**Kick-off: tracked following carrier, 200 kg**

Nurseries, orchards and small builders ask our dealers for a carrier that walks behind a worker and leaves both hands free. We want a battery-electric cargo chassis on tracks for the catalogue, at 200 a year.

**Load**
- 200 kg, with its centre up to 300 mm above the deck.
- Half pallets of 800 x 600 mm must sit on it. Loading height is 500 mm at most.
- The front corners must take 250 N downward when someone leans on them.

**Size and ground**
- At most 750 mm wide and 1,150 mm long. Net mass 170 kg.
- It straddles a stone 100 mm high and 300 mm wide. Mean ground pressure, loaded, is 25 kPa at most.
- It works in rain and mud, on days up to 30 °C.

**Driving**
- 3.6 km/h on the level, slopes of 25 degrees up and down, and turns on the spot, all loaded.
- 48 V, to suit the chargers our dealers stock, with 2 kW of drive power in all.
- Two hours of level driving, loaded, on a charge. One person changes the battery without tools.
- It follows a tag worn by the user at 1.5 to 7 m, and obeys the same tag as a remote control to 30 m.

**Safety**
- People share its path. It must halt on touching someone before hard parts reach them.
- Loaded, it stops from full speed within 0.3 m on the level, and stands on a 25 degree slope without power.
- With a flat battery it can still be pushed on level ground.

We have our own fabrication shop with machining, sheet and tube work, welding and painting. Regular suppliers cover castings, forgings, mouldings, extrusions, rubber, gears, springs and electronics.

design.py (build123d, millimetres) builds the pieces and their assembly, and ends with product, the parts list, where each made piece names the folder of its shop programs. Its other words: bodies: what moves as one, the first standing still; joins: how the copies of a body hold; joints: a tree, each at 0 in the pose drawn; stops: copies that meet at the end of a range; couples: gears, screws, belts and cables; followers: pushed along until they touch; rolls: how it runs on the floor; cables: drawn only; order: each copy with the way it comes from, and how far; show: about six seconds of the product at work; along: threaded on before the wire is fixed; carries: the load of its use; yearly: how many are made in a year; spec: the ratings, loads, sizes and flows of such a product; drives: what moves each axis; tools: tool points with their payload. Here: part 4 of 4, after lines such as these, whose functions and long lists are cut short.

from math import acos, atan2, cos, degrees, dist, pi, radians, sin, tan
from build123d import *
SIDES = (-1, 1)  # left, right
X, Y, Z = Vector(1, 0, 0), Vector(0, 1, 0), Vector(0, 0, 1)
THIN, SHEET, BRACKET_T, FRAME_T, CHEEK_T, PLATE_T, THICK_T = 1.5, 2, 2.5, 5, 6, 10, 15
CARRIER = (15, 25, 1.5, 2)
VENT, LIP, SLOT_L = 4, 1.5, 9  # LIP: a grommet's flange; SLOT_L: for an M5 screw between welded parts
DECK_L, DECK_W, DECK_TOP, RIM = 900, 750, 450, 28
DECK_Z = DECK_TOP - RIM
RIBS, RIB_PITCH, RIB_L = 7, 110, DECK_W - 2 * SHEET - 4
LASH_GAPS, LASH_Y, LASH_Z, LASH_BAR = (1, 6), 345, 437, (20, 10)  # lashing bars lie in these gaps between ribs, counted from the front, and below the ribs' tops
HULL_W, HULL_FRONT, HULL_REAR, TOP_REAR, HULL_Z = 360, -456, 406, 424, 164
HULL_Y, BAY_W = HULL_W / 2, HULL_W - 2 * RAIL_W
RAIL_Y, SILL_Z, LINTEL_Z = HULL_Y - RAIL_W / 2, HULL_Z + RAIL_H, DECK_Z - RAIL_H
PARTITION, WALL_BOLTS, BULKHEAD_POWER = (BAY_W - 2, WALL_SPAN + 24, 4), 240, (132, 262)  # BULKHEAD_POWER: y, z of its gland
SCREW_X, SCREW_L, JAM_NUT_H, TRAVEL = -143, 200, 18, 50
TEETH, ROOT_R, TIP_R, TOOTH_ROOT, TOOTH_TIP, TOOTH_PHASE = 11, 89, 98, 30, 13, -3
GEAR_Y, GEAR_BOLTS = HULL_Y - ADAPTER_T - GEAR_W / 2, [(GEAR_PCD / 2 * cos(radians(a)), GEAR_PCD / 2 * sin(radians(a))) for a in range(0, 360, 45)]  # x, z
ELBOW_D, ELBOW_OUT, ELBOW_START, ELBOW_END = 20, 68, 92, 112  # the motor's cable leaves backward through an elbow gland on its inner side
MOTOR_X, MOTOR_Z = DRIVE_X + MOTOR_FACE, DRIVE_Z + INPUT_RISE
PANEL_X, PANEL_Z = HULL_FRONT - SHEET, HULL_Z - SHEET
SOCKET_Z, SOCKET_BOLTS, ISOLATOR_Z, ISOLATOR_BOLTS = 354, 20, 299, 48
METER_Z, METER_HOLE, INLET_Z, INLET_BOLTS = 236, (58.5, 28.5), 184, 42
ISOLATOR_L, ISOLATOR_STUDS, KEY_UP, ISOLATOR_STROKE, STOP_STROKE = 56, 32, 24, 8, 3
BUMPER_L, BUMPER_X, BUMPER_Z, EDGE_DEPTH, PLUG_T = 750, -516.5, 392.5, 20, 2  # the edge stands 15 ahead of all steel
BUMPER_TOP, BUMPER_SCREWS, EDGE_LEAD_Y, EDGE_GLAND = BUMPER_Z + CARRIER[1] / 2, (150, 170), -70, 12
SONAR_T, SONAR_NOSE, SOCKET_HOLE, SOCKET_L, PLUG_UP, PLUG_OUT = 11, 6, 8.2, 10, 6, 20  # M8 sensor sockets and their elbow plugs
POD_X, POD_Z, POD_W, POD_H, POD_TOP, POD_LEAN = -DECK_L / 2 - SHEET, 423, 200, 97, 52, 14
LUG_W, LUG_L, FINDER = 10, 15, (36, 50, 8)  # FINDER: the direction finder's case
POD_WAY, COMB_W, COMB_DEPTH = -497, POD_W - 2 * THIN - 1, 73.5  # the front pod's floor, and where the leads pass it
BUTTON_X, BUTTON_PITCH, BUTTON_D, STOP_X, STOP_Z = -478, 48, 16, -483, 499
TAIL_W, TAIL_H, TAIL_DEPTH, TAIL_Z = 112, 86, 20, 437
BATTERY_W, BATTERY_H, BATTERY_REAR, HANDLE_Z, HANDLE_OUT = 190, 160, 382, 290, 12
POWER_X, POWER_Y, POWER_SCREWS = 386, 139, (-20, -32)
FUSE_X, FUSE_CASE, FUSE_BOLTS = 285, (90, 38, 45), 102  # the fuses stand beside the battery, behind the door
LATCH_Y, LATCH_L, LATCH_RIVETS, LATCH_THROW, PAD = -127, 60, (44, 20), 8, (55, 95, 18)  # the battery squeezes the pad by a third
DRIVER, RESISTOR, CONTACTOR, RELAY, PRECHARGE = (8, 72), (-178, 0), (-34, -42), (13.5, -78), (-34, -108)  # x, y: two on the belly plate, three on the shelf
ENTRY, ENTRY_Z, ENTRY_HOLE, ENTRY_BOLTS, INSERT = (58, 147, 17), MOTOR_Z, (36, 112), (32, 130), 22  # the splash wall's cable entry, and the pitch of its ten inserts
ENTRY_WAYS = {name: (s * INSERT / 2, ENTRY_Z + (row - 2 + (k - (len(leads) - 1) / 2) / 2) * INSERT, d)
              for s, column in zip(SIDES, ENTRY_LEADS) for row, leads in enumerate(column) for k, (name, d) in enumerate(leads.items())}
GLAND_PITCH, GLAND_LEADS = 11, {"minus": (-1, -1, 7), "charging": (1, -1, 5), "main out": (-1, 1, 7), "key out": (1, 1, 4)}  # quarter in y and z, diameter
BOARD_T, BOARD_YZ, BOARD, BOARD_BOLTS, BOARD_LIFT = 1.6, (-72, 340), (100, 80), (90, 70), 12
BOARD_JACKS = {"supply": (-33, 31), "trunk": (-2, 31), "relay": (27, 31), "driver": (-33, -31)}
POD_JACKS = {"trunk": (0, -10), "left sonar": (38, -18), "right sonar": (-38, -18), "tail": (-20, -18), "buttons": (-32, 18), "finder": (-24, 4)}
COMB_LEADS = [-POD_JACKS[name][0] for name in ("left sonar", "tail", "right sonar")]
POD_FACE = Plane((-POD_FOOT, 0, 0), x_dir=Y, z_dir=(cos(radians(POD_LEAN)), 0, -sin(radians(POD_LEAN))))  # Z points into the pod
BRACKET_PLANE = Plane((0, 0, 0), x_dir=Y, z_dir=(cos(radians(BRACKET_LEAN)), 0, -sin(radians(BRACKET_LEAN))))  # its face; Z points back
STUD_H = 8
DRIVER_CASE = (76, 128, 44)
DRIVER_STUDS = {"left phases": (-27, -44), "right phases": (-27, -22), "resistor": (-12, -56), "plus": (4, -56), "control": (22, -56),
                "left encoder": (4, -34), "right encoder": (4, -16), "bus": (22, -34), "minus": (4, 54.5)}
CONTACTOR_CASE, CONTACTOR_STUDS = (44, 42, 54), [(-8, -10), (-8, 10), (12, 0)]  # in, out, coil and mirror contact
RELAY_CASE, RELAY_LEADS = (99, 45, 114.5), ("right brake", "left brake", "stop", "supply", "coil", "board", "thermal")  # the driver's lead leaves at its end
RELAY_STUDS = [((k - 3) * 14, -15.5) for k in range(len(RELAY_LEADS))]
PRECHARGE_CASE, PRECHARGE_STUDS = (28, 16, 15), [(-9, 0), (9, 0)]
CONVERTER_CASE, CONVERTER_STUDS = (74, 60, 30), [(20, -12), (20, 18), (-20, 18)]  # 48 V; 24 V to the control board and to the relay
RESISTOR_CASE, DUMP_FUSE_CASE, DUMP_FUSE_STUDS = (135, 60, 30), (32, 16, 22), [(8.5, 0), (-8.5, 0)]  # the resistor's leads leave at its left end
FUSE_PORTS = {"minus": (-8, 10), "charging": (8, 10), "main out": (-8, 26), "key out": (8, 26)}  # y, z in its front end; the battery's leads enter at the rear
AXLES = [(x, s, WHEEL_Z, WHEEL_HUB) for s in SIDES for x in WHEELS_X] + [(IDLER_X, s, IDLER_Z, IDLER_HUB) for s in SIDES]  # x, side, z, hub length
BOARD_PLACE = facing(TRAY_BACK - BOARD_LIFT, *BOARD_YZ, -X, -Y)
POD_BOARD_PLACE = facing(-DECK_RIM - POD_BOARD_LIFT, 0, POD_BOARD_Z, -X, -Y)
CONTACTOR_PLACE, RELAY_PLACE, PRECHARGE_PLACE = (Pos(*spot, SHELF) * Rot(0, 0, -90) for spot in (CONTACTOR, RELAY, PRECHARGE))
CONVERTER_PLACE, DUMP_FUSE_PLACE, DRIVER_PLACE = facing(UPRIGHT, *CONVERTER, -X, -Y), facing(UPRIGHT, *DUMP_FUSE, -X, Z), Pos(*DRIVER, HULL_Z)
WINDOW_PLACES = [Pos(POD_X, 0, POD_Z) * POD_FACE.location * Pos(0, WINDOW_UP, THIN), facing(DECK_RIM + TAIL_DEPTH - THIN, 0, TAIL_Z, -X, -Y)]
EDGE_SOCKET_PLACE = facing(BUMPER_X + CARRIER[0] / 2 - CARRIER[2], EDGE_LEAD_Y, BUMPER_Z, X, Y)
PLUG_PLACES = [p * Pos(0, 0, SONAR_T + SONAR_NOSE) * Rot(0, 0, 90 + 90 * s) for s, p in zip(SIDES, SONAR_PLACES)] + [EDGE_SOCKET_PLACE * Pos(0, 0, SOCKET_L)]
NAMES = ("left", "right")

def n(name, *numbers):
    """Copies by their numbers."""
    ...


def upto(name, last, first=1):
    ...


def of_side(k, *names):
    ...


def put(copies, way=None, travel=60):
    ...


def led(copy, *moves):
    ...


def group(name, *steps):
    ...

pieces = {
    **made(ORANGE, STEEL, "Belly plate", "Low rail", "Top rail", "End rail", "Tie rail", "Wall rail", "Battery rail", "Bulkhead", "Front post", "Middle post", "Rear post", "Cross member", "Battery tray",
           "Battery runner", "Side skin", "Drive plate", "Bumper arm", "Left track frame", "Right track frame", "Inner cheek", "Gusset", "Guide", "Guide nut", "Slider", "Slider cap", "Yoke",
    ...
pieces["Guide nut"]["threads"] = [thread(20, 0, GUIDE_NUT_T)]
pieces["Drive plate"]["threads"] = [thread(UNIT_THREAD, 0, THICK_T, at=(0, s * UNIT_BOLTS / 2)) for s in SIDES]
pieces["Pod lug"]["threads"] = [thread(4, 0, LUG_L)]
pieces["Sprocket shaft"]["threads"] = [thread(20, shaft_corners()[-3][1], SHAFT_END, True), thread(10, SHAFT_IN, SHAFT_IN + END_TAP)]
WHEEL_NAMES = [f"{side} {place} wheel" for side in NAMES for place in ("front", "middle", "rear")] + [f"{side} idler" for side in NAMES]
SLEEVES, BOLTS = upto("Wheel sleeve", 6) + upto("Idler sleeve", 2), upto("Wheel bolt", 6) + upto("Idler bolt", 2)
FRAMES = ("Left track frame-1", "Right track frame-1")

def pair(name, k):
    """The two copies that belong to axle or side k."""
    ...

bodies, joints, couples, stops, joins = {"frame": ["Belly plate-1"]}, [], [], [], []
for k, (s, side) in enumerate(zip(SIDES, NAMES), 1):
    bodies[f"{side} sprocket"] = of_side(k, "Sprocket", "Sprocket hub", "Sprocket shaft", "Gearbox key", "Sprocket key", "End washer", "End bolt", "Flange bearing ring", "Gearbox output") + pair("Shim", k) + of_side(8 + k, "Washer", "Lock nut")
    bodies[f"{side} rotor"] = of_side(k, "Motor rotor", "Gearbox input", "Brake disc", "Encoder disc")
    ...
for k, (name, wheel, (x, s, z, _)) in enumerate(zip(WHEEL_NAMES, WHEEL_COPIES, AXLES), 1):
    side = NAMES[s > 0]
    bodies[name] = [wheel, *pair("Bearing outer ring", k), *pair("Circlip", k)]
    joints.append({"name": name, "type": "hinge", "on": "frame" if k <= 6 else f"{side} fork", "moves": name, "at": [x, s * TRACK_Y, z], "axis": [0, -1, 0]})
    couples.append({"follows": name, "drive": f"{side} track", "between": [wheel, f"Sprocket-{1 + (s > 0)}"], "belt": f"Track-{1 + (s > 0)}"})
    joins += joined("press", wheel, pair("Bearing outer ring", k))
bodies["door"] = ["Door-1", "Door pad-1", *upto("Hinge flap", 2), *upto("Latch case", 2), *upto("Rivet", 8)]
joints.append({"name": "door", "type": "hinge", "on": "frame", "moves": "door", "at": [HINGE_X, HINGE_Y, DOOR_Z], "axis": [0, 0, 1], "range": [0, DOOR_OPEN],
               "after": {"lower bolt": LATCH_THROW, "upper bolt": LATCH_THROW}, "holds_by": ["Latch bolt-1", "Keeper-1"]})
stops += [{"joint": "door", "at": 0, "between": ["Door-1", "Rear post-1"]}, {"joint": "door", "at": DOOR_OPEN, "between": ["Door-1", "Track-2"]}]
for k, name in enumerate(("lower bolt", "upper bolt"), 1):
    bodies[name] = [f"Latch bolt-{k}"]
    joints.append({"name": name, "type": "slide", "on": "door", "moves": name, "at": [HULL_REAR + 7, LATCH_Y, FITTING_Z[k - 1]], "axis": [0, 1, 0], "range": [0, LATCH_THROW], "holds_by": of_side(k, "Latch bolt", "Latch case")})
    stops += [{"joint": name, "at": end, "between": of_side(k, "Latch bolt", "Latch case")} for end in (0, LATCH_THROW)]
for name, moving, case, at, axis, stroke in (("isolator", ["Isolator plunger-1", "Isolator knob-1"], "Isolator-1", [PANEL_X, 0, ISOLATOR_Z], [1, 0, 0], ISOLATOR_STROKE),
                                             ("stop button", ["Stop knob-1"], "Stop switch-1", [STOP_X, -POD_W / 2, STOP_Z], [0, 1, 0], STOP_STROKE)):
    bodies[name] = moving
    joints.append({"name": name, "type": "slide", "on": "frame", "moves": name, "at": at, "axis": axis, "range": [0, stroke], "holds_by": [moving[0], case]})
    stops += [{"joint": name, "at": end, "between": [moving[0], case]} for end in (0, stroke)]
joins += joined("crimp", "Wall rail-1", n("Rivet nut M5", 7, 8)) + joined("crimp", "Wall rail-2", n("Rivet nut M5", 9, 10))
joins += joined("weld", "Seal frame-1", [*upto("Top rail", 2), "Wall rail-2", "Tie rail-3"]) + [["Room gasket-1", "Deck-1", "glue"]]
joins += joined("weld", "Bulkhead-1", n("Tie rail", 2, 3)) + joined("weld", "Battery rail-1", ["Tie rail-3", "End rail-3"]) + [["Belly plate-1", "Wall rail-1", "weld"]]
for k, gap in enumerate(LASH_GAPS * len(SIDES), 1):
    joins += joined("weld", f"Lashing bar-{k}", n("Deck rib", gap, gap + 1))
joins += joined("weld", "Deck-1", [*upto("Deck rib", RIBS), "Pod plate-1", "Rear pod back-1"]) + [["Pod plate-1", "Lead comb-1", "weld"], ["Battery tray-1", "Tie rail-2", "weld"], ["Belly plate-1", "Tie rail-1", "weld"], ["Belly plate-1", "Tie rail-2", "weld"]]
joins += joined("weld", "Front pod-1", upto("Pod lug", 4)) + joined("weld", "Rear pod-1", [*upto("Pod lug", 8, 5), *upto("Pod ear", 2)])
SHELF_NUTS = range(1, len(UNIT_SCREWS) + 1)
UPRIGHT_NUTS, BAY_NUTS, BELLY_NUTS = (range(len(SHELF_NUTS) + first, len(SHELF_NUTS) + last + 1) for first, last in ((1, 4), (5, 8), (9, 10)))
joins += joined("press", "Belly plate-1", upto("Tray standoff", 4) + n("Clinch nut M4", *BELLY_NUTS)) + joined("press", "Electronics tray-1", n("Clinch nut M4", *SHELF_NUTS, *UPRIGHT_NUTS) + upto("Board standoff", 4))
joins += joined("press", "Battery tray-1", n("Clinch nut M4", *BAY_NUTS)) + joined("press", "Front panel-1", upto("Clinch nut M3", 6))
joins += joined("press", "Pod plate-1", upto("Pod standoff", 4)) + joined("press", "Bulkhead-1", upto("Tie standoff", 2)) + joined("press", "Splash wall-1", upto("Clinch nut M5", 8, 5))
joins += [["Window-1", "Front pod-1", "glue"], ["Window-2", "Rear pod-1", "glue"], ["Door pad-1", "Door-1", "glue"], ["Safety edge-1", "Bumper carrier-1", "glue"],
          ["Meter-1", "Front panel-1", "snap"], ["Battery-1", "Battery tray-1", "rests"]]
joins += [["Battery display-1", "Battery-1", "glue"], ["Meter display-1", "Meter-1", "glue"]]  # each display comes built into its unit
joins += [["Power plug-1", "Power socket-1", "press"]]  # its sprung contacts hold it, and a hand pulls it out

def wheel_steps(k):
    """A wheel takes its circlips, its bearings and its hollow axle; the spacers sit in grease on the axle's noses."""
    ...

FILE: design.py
def axle_steps(k):
    out = Y * AXLES[k - 1][1]
    return [wheel_steps(k), put(f"@{WHEEL_NAMES[k - 1]}", -Z, 160), put(BOLTS[k - 1], out, 200), put(f"Washer-{k}", -out, 70), put(f"Lock nut-{k}", -out, 70)]


def fork_steps(k):
    """The idler is bolted into its fork on the bench, and goes into the guide with it."""
    out = Y * SIDES[k - 1]
    return [wheel_steps(6 + k), group(f"fork {k}", put(f"Slider-{k}"), put(f"Slider cap-{k}", -X), put(f"Yoke-{k}", X), put(f"Fork cheek-{2 * k - 1}", -Y), put(f"Fork cheek-{2 * k}", Y),
                                      put(f"@{WHEEL_NAMES[5 + k]}", X, 120), put(BOLTS[5 + k], out, 200), put(f"Washer-{6 + k}", -out), put(f"Lock nut-{6 + k}", -out)), put(f"@fork {k}", X, 340)]


def track_steps(k):
    """The fork is pushed right home: the loop then takes 2234 of the track's 2280, and 2260 while its horns pass the idler. The screw comes last, and tensions it."""
    home = {copy: [-TRAVEL, 0, 0] for copy in bodies[f"{NAMES[k - 1]} fork"] + bodies[WHEEL_NAMES[5 + k]]}
    return [{"put": [f"Track-{k}"], "in_place": "wound", "aside": home},
            group(f"screw {k}", put(f"Tension screw-{k}"), put(f"Jam nut-{k}", X, 120)), led(f"@screw {k}", -X * 95, Y * SIDES[k - 1] * 150)]


def drive_steps(k):
    out = Y * SIDES[k - 1]
    return [group(f"gearmotor {k}", put(of_side(k, "Gearbox case", "Gearbox output", "Gearbox input")), put(of_side(k, "Motor housing", "Motor stator", "Motor rotor"), X), put(upto("Motor screw", 4 * k, 4 * k - 3), X),
                  put(of_side(k, "Brake magnet", "Brake disc", "Brake lever", "Release switch"), X, 80), put(upto("Brake screw", 3 * k, 3 * k - 2), X), put(of_side(k, "Encoder body", "Encoder disc"), X), put(pair("Encoder screw", k), X)),
            led(f"Gearbox adapter-{k}", -out * 30, X * 12, Z * 300), led(f"@gearmotor {k}", -out * 6, Z * 3, -out * 16, X * 12, Z * 300),
            put(upto("Gearbox washer", 4 * k, 4 * k - 3), out), put(upto("Gearbox screw", 4 * k, 4 * k - 3), out, 80),
            group(f"shaft {k}", put(f"Sprocket shaft-{k}"), put(of_side(k, "Flange bearing housing", "Flange bearing ring"), -out, 200), *[put(shim, out, 80) for shim in pair("Shim", k)],
                  put(of_side(k, "Gearbox key", "Sprocket key"), Z, 20)),
            put(f"@shaft {k}", out, 200), put(pair("Bearing washer", k), out), put(pair("Bearing screw", k), out), put(f"End washer-{k}", -out, 10), put(f"End bolt-{k}", -out, 25),
            group(f"sprocket {k}", put(f"Sprocket hub-{k}"), put(f"Sprocket-{k}", -out)), put(f"@sprocket {k}", out, 120), put(f"Washer-{8 + k}", out), put(f"Lock nut-{8 + k}", out)]


POD_IN, SONAR_IN = POD_FACE.z_dir, BRACKET_PLANE.z_dir
# Every screw that goes into a metal thread, but the axles and the tension screws, takes medium thread locker
order = [
    # the hull is welded in a jig; both drive plates are then bored in line, its top rails and its front and rear posts are drilled, and it is coated
    put("Belly plate-1"), put(upto("Tray standoff", 4), -Z), put([*n("Clinch nut M4", *BELLY_NUTS), *n("Tie rail", 1, 2), "Wall rail-1"], Z),
    group("battery tray", put("Battery tray-1"), put(n("Clinch nut M4", *BAY_NUTS), -Z), put(upto("Battery runner", 2), Z)), put("@battery tray", Z),
    group("bulkhead", put("Bulkhead-1"), put(upto("Tie standoff", 2), X)), put("@bulkhead", Z),
    put("Low rail-1", -Y), put("Low rail-2", Y), put("End rail-1", X), put(upto("Front post", 2) + upto("Middle post", 2) + upto("Rear post", 2), Z),
    put("Top rail-1", Z), put(["Tie rail-3", "Wall rail-2"], Z), put("Top rail-2", Y), put("Seal frame-1", Z), put("End rail-2", -X), put("End rail-3", X), put("Battery rail-1", Z),
    put(n("Side skin", 1) + n("Drive plate", 1), -Y), put(n("Side skin", 2) + n("Drive plate", 2), Y), put(upto("Bumper arm", 2), -X), put(upto("Cross member", 2), -Z),
    put(pair("Gusset", 1), -Y, 200), put(pair("Gusset", 2), Y, 200), put("Inner cheek-1", -Y, 160), put("Inner cheek-2", Y, 160), put(FRAMES[0], -Y, 160), put(FRAMES[1], Y, 160), put(upto("Guide", 2), Z), put(upto("Guide nut", 2), -X),
    put(upto("Rivet nut M6", 8), Z), put(upto("Rivet nut M5", 6), -X), *[led(f"Rivet nut M5-{k}", -X * 30, Z * 280) for k in range(7, 11)],
    put(upto("Rivet nut M4", 8), X), put("Breather-1", -Z), put("Breather nut-1", Z, 20), put(upto("Hold pad", 2), -Z, 30),
    # running gear; the axles are tightened to 120 N m, which their sleeves bear
    *[step for k in range(1, 7) for step in axle_steps(k)], *fork_steps(1), *fork_steps(2),
    # electrics and drives; driver and resistor are screwed through the belly plate to their sinks, with heat paste on both its sides
    put(["Driver sink-1", "Resistor sink-1"], -Z), put(upto("Sink screw", 2), -Z), led("Motor driver-1", Z * 60, Vector(-12, -12, 0), Z * 220), put("Brake resistor-1", Z, 280), put(upto("Sink screw", 8, 3), Z, 280),
    put("Resistor shield-1", Z, 280), put(upto("Sink screw", 12, 9), Z, 280), put("Power gland-1", X, 20), put("Gland nut-1", -X, 20),
    group("electronics", put("Electronics tray-1"), put(n("Clinch nut M4", *SHELF_NUTS), -Z), put(n("Clinch nut M4", *UPRIGHT_NUTS) + upto("Board standoff", 4), X),
          put("Safety relay-1", -X, 100), put(n("Unit screw", 3, 4), Z),
          put(["Converter-1", "Resistor fuse-1", "Control board-1"], -X, 100), put(n("Unit screw", *UPRIGHT_NUTS) + upto("Board screw", 4), -X, 100),
          put(["Contactor-1", "Precharge resistor-1"], Z), put(n("Unit screw", 1, 2, 5, 6), Z)),
    put("@electronics", Z, 280), put(upto("Tray screw", 4), Z, 30), put(n("Tray screw", 5, 6), -X, 30),
    put(["Power socket-1", "Fuse box-1"], Z, 30), put(n("Unit screw", *BAY_NUTS), Z, 30), *drive_steps(1), *drive_steps(2),
    # a bead of sealant closes the edges of splash wall, bulkhead and seal frame and, from inside, the seams of side skins and belly plate; it is left undrawn
    group("splash wall", put("Splash wall-1"), put(upto("Clinch nut M5", 8, 5), X)), led("@splash wall", -X * 3, Z * 280), put(n("Panel screw", 9, 10), -X),
    *[led(f"Panel screw-{k}", -X * 13, Z * 40, Y * -s * WALL_BOLTS / 2, Z * 260) for k, s in enumerate(SIDES, 7)], led("Cable entry-1", -X * 10, Z * 220), put(upto("Entry screw", 4), -X),
    *track_steps(1), *track_steps(2),
    group("panel", put("Front panel-1"), put(upto("Clinch nut M3", 6), X), put(["Isolator-1", "Isolator plunger-1"], X), put(upto("Terminal boot", 2), X), put(upto("Isolator screw", 2), -X), put("Isolator knob-1", -X), put(["Meter-1", "Meter display-1"], -X),
          put(["Charging inlet-1", "Pod socket-1"], -X), put(upto("Socket screw", 6), -X)),
    put("@panel", -X, 120), put(upto("Panel screw", 6), -X), put("Pod plug-1", -X),
    # deck, pods and bumper; the pods are wired before they are shut, and their leads to hull and bumper end in plugs outside
    # the front pod's hood is bedded on its plate and round its floor in a bead of sealant, which is left undrawn
    group("deck", put("Deck-1"), put(upto("Deck rib", RIBS), Z), put(upto("Lashing bar", len(SIDES) * len(LASH_GAPS)), Z), group("pod plate", put("Pod plate-1"), put(upto("Pod standoff", 4), X), put("Lead comb-1", -X)), put("@pod plate", -X),
          put("Rear pod back-1", Z), put(["Trunk grommet-1", *upto("Lead grommet", len(COMB_LEADS))], -Z, 10), put("Pod board-1", -X), put(upto("Board screw", 8, 5), -X),
          group("front pod", put("Front pod-1"), put(upto("Pod lug", 4), X), put("Window-1", POD_IN, 20), put("Direction finder-1", POD_IN, 20), put(upto("Push button", 3), Z), put(upto("Panel nut", 3), -Z, 30),
                put(["Stop switch-1", "Stop knob-1"], -Y), put("Panel nut-4", Y, 30)), put("@front pod", -X, 100), put(upto("Pod screw", 4), X, 30),
          group("rear pod", put("Rear pod-1"), put(upto("Pod lug", 8, 5), -X), put(upto("Pod ear", 2), -X), put("Window-2", -X, 30), put("Direction finder-2", -X, 30)),
          put("@rear pod", X), put(upto("Pod screw", 8, 5), -X, 30), put("Room gasket-1", -Z)),
    put("@deck", Z, 100), put(upto("Deck screw", 8), Z),
    group("bumper", put("Bumper carrier-1"), put("Edge socket-1", -X, 30), put("Socket nut-1", X, 20), put("Tube plug-1", -Y), put("Tube plug-2", Y), put("Safety edge-1", -X)), put("@bumper", -X),
    *[step for k, s in enumerate(SIDES, 1) for step in (
        group(f"sensor {k}", put(f"Sensor bracket-{k}"), put(pair("Clinch nut M5", k), Z, 10), put(pair("Sensor ring", k), -SONAR_IN, 10),
              led(f"Ultrasonic sensor-{k}", SONAR_IN * 6, Y * s * 100)), put(f"@sensor {k}", Z))],
    put(upto("Bumper screw", 4), -Z, 40), put(upto("Sensor plug", 2), SONAR_IN, 10), put("Sensor plug-3", X, 10),
    # battery and door
    put(["Battery-1", "Battery display-1", *upto("Handle cap", 2)], X, 360), put("Power plug-1", Z, 30),
    group("door", put("Door-1"), put(upto("Hinge flap", 2) + upto("Hinge leaf", 2), X), put(upto("Latch case", 2) + upto("Latch bolt", 2), X), put(upto("Rivet", 8), X), put("Door pad-1", -X)),
    put("@door", X, 100), put(upto("Keeper", 2), X, 20), put(upto("Door screw", 8), X, 20),
]


def cable(d, finish, *corners):
    """A cable along straights between corners, bent at a radius of 3.3 diameters."""
    corners = [Vector(c) for c in corners]
    ways = [(b - a).normalized() for a, b in zip(corners, corners[1:])]
    through = [(corners[0], ways[0])]
    for corner, comes, goes in zip(corners[1:], ways, ways[1:]):
        reach = 3.3 * d * tan(radians(comes.get_angle(goes)) / 2)
        through += [(corner - comes * reach, comes), (corner + goes * reach, goes)]
    return {"d": d, "finish": f"{finish} rubber", "through": [["frame", [round(v, 2) for v in at], [round(v, 4) for v in way]] for at, way in (*through, (corners[-1], ways[-1]))]}


def studs(place, case, spots):
    return [(place * Pos(*spot, case[2] + STUD_H)).position for spot in spots]


def jacks(place, spots):
    return {name: (place * Pos(*spot, BOARD_T)).position for name, spot in spots.items()}


def over(point, z):
    return Vector(point.X, point.Y, z)


def arch(d, finish, start, end, z):
    return cable(d, finish, start, over(start, z), over(end, z), end)


MAIN_IN, MAIN_OUT, COIL = studs(CONTACTOR_PLACE, CONTACTOR_CASE, CONTACTOR_STUDS)
TERMINAL = dict(zip(RELAY_LEADS, studs(RELAY_PLACE, RELAY_CASE, RELAY_STUDS)))
PRE_OUT, PRE_IN = studs(PRECHARGE_PLACE, PRECHARGE_CASE, PRECHARGE_STUDS)
STEP_IN, STEP_BOARD, STEP_RELAY = studs(CONVERTER_PLACE, CONVERTER_CASE, CONVERTER_STUDS)
DUMP_OUT, DUMP_IN = studs(DUMP_FUSE_PLACE, DUMP_FUSE_CASE, DUMP_FUSE_STUDS)
PORT = dict(zip(DRIVER_STUDS, studs(DRIVER_PLACE, DRIVER_CASE, DRIVER_STUDS.values())))
JACK, POD_JACK = jacks(BOARD_PLACE, BOARD_JACKS), jacks(POD_BOARD_PLACE, POD_JACKS)
OUTLET_Z, ISOLATOR_X, KEY_X, KEY_Z = SILL_Z + BATTERY_H - 10, HULL_FRONT + ISOLATOR_L + 12, HULL_FRONT + ISOLATOR_L + 10, ISOLATOR_Z + KEY_UP
FUSE_REAR, TAIL_LEAD_Z = FUSE_X + FUSE_CASE[0] / 2, DECK_Z - 3
PLUG_BOOT, SHEATH_END = Vector(PANEL_X - 40, -4.5, SOCKET_Z), (POD_WAY, 0, POD_Z + THIN + LIP)  # the edge's lead leaves the plug beside the trunk, whose cores fan out over its grommet


def along(point, x):
    return Vector(x, point.Y, point.Z)


def in_line(name, x):
    """A point in line with this lead's hole in the cable entry."""
    return Vector(x, *ENTRY_WAYS[name][:2])


def walled(name, finish, *corners):
    return cable(ENTRY_WAYS[name][2], finish, *corners)


def to_driver(name, z):
    """From the cable entry to the driver's terminal, which it drops on to from z."""
    return in_line(name, PORT[name].X), over(PORT[name], z), PORT[name]


def to_relay(name, *corners):
    """From the cable entry by these corners (x, y), level, to the safety relay's terminal."""
    z = ENTRY_WAYS[name][1]
    return *[(x, y, z) for x, y in corners], over(TERMINAL[name], z), TERMINAL[name]


def from_fuses(name, x):
    """From the fuse box through the bulkhead's gland, as far as x."""
    (y, z), (i, j, _) = FUSE_PORTS[name], GLAND_LEADS[name]
    port, hole = Vector(FUSE_X - FUSE_CASE[0] / 2, POWER_Y + y, SILL_Z + z), Vector(x, BULKHEAD_POWER[0] + i * GLAND_PITCH / 2, BULKHEAD_POWER[1] + j * GLAND_PITCH / 2)
    return port, along(port, 190), along(hole, 100), hole


def from_resistor(name, x, out):
    """Out of the shield's open end, and round under the left brake to the cable entry."""
    end = Vector(RESISTOR[0] + x, RESISTOR[1] - RESISTOR_CASE[0] / 2, HULL_Z + 18)
    return end, (end.X, -out, end.Z), (-122 - x / 2, -out, 215 - x), in_line(name, -122 - x / 2)


def to_pod(name):
    """Up through the comb to the pod board."""
    jack = POD_JACK[name]
    return (POD_WAY, jack.Y, 410), along(jack, POD_WAY), jack


def drive_cables(s, side, *to_brake_terminal):
    phases, brake, encoder = (f"{side} {name}" for name in ("phases", "brake", "encoder"))
    elbow, high = Vector(MOTOR_X + ELBOW_END, s * (GEAR_Y - ELBOW_OUT), MOTOR_Z), ENTRY_WAYS[encoder][1]
    return [walled(phases, "black", elbow, along(elbow, -152), in_line(phases, -116), *to_driver(phases, 240)),
            walled(brake, "grey", (-122, s * (GEAR_Y - 40), ENTRY_WAYS[brake][1]), in_line(brake, -122), *to_relay(brake, *to_brake_terminal)),
            walled(encoder, "grey", (-96, s * (GEAR_Y - 12), MOTOR_Z + 12), (-96, s * 76, high), (-96, s * 50, high), (-112, s * 34, high), in_line(encoder, -112), *to_driver(encoder, 275))]


def plug_lead(place):
    return [(place * Pos(out, 0, PLUG_UP)).position for out in (PLUG_OUT, PLUG_OUT + 26)]


def finder_lead(place, down):
    return [(place * Pos(0, -down, SHEET + FINDER[2] + out)).position for out in (0, 14)]


# 48 V, 47 A rated, 54 A on the steepest slope, held to 80 A by the driver: battery, plug, 80 A fuse, isolator, contactor, driver, and back by the fuse box's minus bar; all in 10 mm2.
#   The driver feeds both motors (12 mm cable: 3 x 4 mm2 and seven Hall and thermistor cores), reads both encoders (5 V), and takes its orders by CAN.
#   At 47 A it loses 68 W. Its sink and the belly plate shed 2.3 W/K, so on a 30 C day it settles near 65 C, and the dry room's air near 45 C.
#   What braking gives back and the battery won't take goes through a 10 A fuse into the brake resistor (2 x 1.5 mm2); the controller slows until 150 W (7 A) suffice: 110 C on its sink.
#   A chopper that fails short draws 18 A, which blows that fuse in seconds; at 130 C the resistor's thermal switch drops the contactor.
#   The 220 Ohm resistor across the contactor fills the driver's capacitors (0.25 A at most, 2 s); the control board resets the safety relay only after that.
# Key, 48 V, 1.4 A: 5 A fuse, the isolator's auxiliary contact, converter and meter. Charging, 5 A: inlet, 10 A fuse, battery. Every thin lead starts at its own fuse.
# 24 V, 2.5 A of the converter's 5: control board, the driver's logic, and the safety relay, whose five outputs are the contactor's coil (0.2 A), each brake (0.83 A),
#   and the driver's run and forward-enable inputs. The brakes open only while run is on and the driver asks for it.
# 5 V, 0.4 A of the control board's 1: by the trunk to the pod board, which reads both direction finders, the sonars and the outer two buttons, and has the phone link.
# Stop: the stop button (two channels), the safety edge (four wires) and the middle button reach inputs of their own on the safety relay, by ten cores that touch no board.
#   Stop button or edge takes run away and closes both brakes at once, whatever driver and boards do; the stop button also opens the contactor, whose mirror contact bars a restart if it welds.
#   With 0.06 s to react, the laden robot halts in 0.15 m from its top speed of 1 m/s. Within 0.5 m of an obstacle the sonars hold it to 0.1 m/s, and it halts 11 mm into the edge, which gives 12.
#   A pressed edge keeps forward-enable off, but the relay grants run once for 2 s: the control board backs the robot 100 mm off at 0.1 m/s, and then waits for the user.
#   Both brakes' release switches (in the brakes' four-core leads) and the thermal switch must be shut for contactor and run: with a lever left latched it can't be driven, and it beeps.
#   To push it, the middle button opens both brakes while it is held, and only if it is pressed after the contactor has opened. The levers are for a robot without power, on level ground.
# A sheathed cable holds all the cores of its plug. Ties bundle the runs and grip each lead behind its grommet, and are left undrawn
cables = [
    cable(8, "#d8cdb8", (BATTERY_REAR - 7, 14, OUTLET_Z), (386, 70, OUTLET_Z + 2), (394, 112, 320), (POWER_X, POWER_Y - 8, SILL_Z + 34)),
    cable(8, "#d8cdb8", (BATTERY_REAR - 18, 14, OUTLET_Z), (372, 82, OUTLET_Z + 6), (388, 130, 330), (POWER_X, POWER_Y + 8, SILL_Z + 34)),
    *[cable(7, finish, (POWER_X - 13, POWER_Y + y, SILL_Z + 10), (FUSE_REAR, POWER_Y + y, SILL_Z + 10)) for finish, y in (("red", -8), ("black", 8))],
    walled("main out", "red", *from_fuses("main out", -50), in_line("main out", -50), in_line("main out", -250), (-320, ISOLATOR_STUDS / 2, ISOLATOR_Z), (ISOLATOR_X, ISOLATOR_STUDS / 2, ISOLATOR_Z)),
    walled("main back", "red", (ISOLATOR_X, -ISOLATOR_STUDS / 2, ISOLATOR_Z), (-320, -ISOLATOR_STUDS / 2, ISOLATOR_Z), in_line("main back", -250), in_line("main back", -62), over(MAIN_IN, 268), MAIN_IN),
    arch(7, "red", MAIN_OUT, PORT["plus"], 262), cable(7, "black", *from_fuses("minus", PORT["minus"].X), PORT["minus"]),
    *[cable(2, "red", stud, (stud.X, stud.Y - 16, 242), over(end, 242), end) for stud, end in ((MAIN_IN, PRE_IN), (MAIN_OUT, PRE_OUT))],
    *drive_cables(-1, "left", (-58, -INSERT / 2), (-28, TERMINAL["left brake"].Y)), *drive_cables(1, "right", (-24, INSERT / 2), (TERMINAL["right brake"].X, -10)),
    walled("resistor", "grey", *from_resistor("resistor", 0, 122), in_line("resistor", -40), along(DUMP_OUT, -14), DUMP_OUT),
    cable(4, "grey", DUMP_IN, along(DUMP_IN, -5), over(PORT["resistor"], DUMP_IN.Z), PORT["resistor"]),
    walled("thermal", "yellow", *from_resistor("thermal", -20, 134), in_line("thermal", -62), (-62, TERMINAL["thermal"].Y, 260), along(over(TERMINAL["thermal"], 314), -30), over(TERMINAL["thermal"], 314), TERMINAL["thermal"]),
    walled("charging", "grey", (PANEL_X + 24, 0, INLET_Z), (-350, 0, INLET_Z), (-310, 11, 240), in_line("charging", -250), in_line("charging", -58), *from_fuses("charging", -58)[::-1]),
    walled("key out", "grey", *from_fuses("key out", -30), (-58, 110, ENTRY_WAYS["key out"][1]), in_line("key out", -58), in_line("key out", -320), (-366, 11, KEY_Z), (KEY_X, 11, KEY_Z)),
    walled("key back", "grey", (KEY_X, -11, KEY_Z), (-340, -11, KEY_Z), in_line("key back", -290), in_line("key back", -44), along(STEP_IN, -24), STEP_IN),
    cable(3, "grey", (KEY_X, 0, KEY_Z), (-362, 0, KEY_Z), (-362, 0, METER_Z), (PANEL_X + 12, 0, METER_Z)),
    cable(4, "grey", STEP_BOARD, along(STEP_BOARD, -14), along(JACK["supply"], -14), JACK["supply"]),
    cable(4, "grey", STEP_RELAY, along(STEP_RELAY, -40), (-40, TERMINAL["supply"].Y, STEP_RELAY.Z), over(TERMINAL["supply"], 330), TERMINAL["supply"]),
    cable(4, "yellow", TERMINAL["coil"], over(TERMINAL["coil"], 314), along(over(TERMINAL["coil"], 314), COIL.X), over(COIL, 270), COIL),
    cable(5, "yellow", TERMINAL["board"], over(TERMINAL["board"], 330), along(JACK["relay"], -4), JACK["relay"]),
    cable(5, "yellow", (PORT["control"].X, RELAY[1] + RELAY_CASE[0] / 2, 280), over(PORT["control"], 280), PORT["control"]),
    cable(3, "blue", JACK["driver"], along(JACK["driver"], 8), (16, -4, 292), over(PORT["bus"], 292), PORT["bus"]),
    walled("trunk", "black", (PANEL_X + 12, 0, SOCKET_Z + 3), (-380, 0, SOCKET_Z + 3), in_line("trunk", -300), in_line("trunk", -44), along(JACK["trunk"], -8), JACK["trunk"]),
    walled("stop", "yellow", (PANEL_X + 12, 0, SOCKET_Z - 3), (-390, 0, SOCKET_Z - 3), in_line("stop", -320), *to_relay("stop", (-58, -INSERT / 2), (-38, TERMINAL["stop"].Y))),
    cable(6, "#1f3a52", (PANEL_X - 40, 0, SOCKET_Z), (PANEL_X - 60, 0, SOCKET_Z), (PANEL_X - 60, 40, SOCKET_Z + 10), (-478, 38, 376), *to_pod("trunk")),
    *[cable(3, "black", *plug_lead(place), (POD_WAY, s * 112, 414), *to_pod(f"{side} sonar")) for s, side, place in zip(SIDES, NAMES, PLUG_PLACES)],
    cable(3, "black", (BUMPER_X - CARRIER[0] / 2, EDGE_LEAD_Y, BUMPER_Z), (EDGE_SOCKET_PLACE * Pos(0, 0, -2)).position),
    cable(3, "black", *plug_lead(PLUG_PLACES[2]), (PLUG_BOOT.X - 14, -24, SOCKET_Z + 8), along(PLUG_BOOT, PLUG_BOOT.X - 14), PLUG_BOOT),
    cable(3, "black", *finder_lead(WINDOW_PLACES[0], 15), along(POD_JACK["finder"], -482), POD_JACK["finder"]),
    cable(3, "black", finder_lead(WINDOW_PLACES[1], TAIL_Z - TAIL_LEAD_Z)[0], *[(x, y, TAIL_LEAD_Z) for x, y in ((436, 0), (436, HULL_Y + 4), (-464, HULL_Y + 4), (-464, 60))], *to_pod("tail")),
    cable(3, "yellow", (STOP_X, 28 - POD_W / 2, STOP_Z), (STOP_X, 39 - POD_W / 2, STOP_Z), (STOP_X, 39 - POD_W / 2, 470), (POD_WAY, -9, 450), SHEATH_END),
    cable(2, "yellow", (BUTTON_X, 0, POD_Z + POD_H - 22), (BUTTON_X, 0, 470), (POD_WAY, 8, 450), SHEATH_END),
    *[cable(2, "grey", (BUTTON_X, s * BUTTON_PITCH, POD_Z + POD_H - 22), (BUTTON_X, s * BUTTON_PITCH, 486), along(POD_JACK["buttons"], POD_WAY), POD_JACK["buttons"]) for s in SIDES],
]
LINK_PITCH = 60


def driven(left, right, seconds, **more):
    return {"move": {"left track": left, "right track": right, "roll": (left + right) / 720 * TEETH * LINK_PITCH, **more}, "seconds": seconds}

# The tag that the user wears, the charger and two ratchet straps come loose with it, and are left out
product = {
    "name": "Tracked following carrier, 200 kg",
    "yearly": 200,
    "pieces": pieces,
    "bodies": bodies,
    "joins": joins,
    "joints": joints,
    "couples": couples,
    "followers": [{"joint": f"{side} tension", "between": of_side(k, "Slider cap", "Tension screw"), "toward": -1} for k, side in enumerate(NAMES, 1)],  # the track pulls the fork on to the screw
    "stops": stops,
    # 3.2 N m x 30 x 0.92; twice the rated current would start it with 163 N m (x 0.85), and the driver holds it to 150; 3000 rpm gives 1.1 m/s.
    # In an ordinary stop the motors slow it at 3 m/s2, or at 2 nose down past 10 degrees, and the safety relay's timer closes the brakes 0.4 s after the command.
    # Stop button, safety edge, isolator and a battery trip close both brakes at once, so they are sized for it, with 200 kg whose centre is at most 300 over the deck, as the rating plate says.
    # By its tilt sensor it descends nose first at 1 m/s to 10 degrees and 0.6 m/s to 15, where such a stop lifts the tail by about 2 degrees; steeper descents are refused.
    # These, to 25 degrees, are driven tail first at 0.1 m/s, like all reversing: the rear wheels lie 390 from the centre of mass, not 270, and nothing lifts.
    "drives": [{"joint": f"{side} track", "by": of_side(k, "Motor stator", "Motor rotor"), "rated": 88, "peak": 150, "speed": 600, "brake": True} for k, side in enumerate(NAMES, 1)],
    "tools": [{"on": "Deck-1", "at": [0, 0, DECK_TOP], "payload_kg": 200}],
    "rolls": {"along": [-1, 0, 0], "wheels": []},
    "carries": [{"on": upto("Deck rib", RIBS), "newtons": 1962}],
    "cables": cables,
    "order": order,
    "show": [driven(540, 540, 1.8), driven(360, 720, 0.8), driven(0, 0, 2), {"move": {"isolator": ISOLATOR_STROKE, "lower bolt": LATCH_THROW, "upper bolt": LATCH_THROW}, "seconds": 0.3}, {"move": {"door": 100}, "seconds": 0.9},
             {"move": {"door": 0}, "seconds": 0.9}, {"move": {"isolator": 0, "lower bolt": 0, "upper bolt": 0}, "seconds": 0.3}],
    "spec": {"size": [None, DECK_W, None],
             "grams": 170000, "volts": 48, "watts": 2000,
             "loads": [{"joint": "left track", "newton_metres": 150}, {"on": "Bumper carrier-1", "newtons": 250, "way": [0, 0, -1], "at": [BUMPER_X, BUMPER_L / 2 - 10, BUMPER_TOP]}]},
}
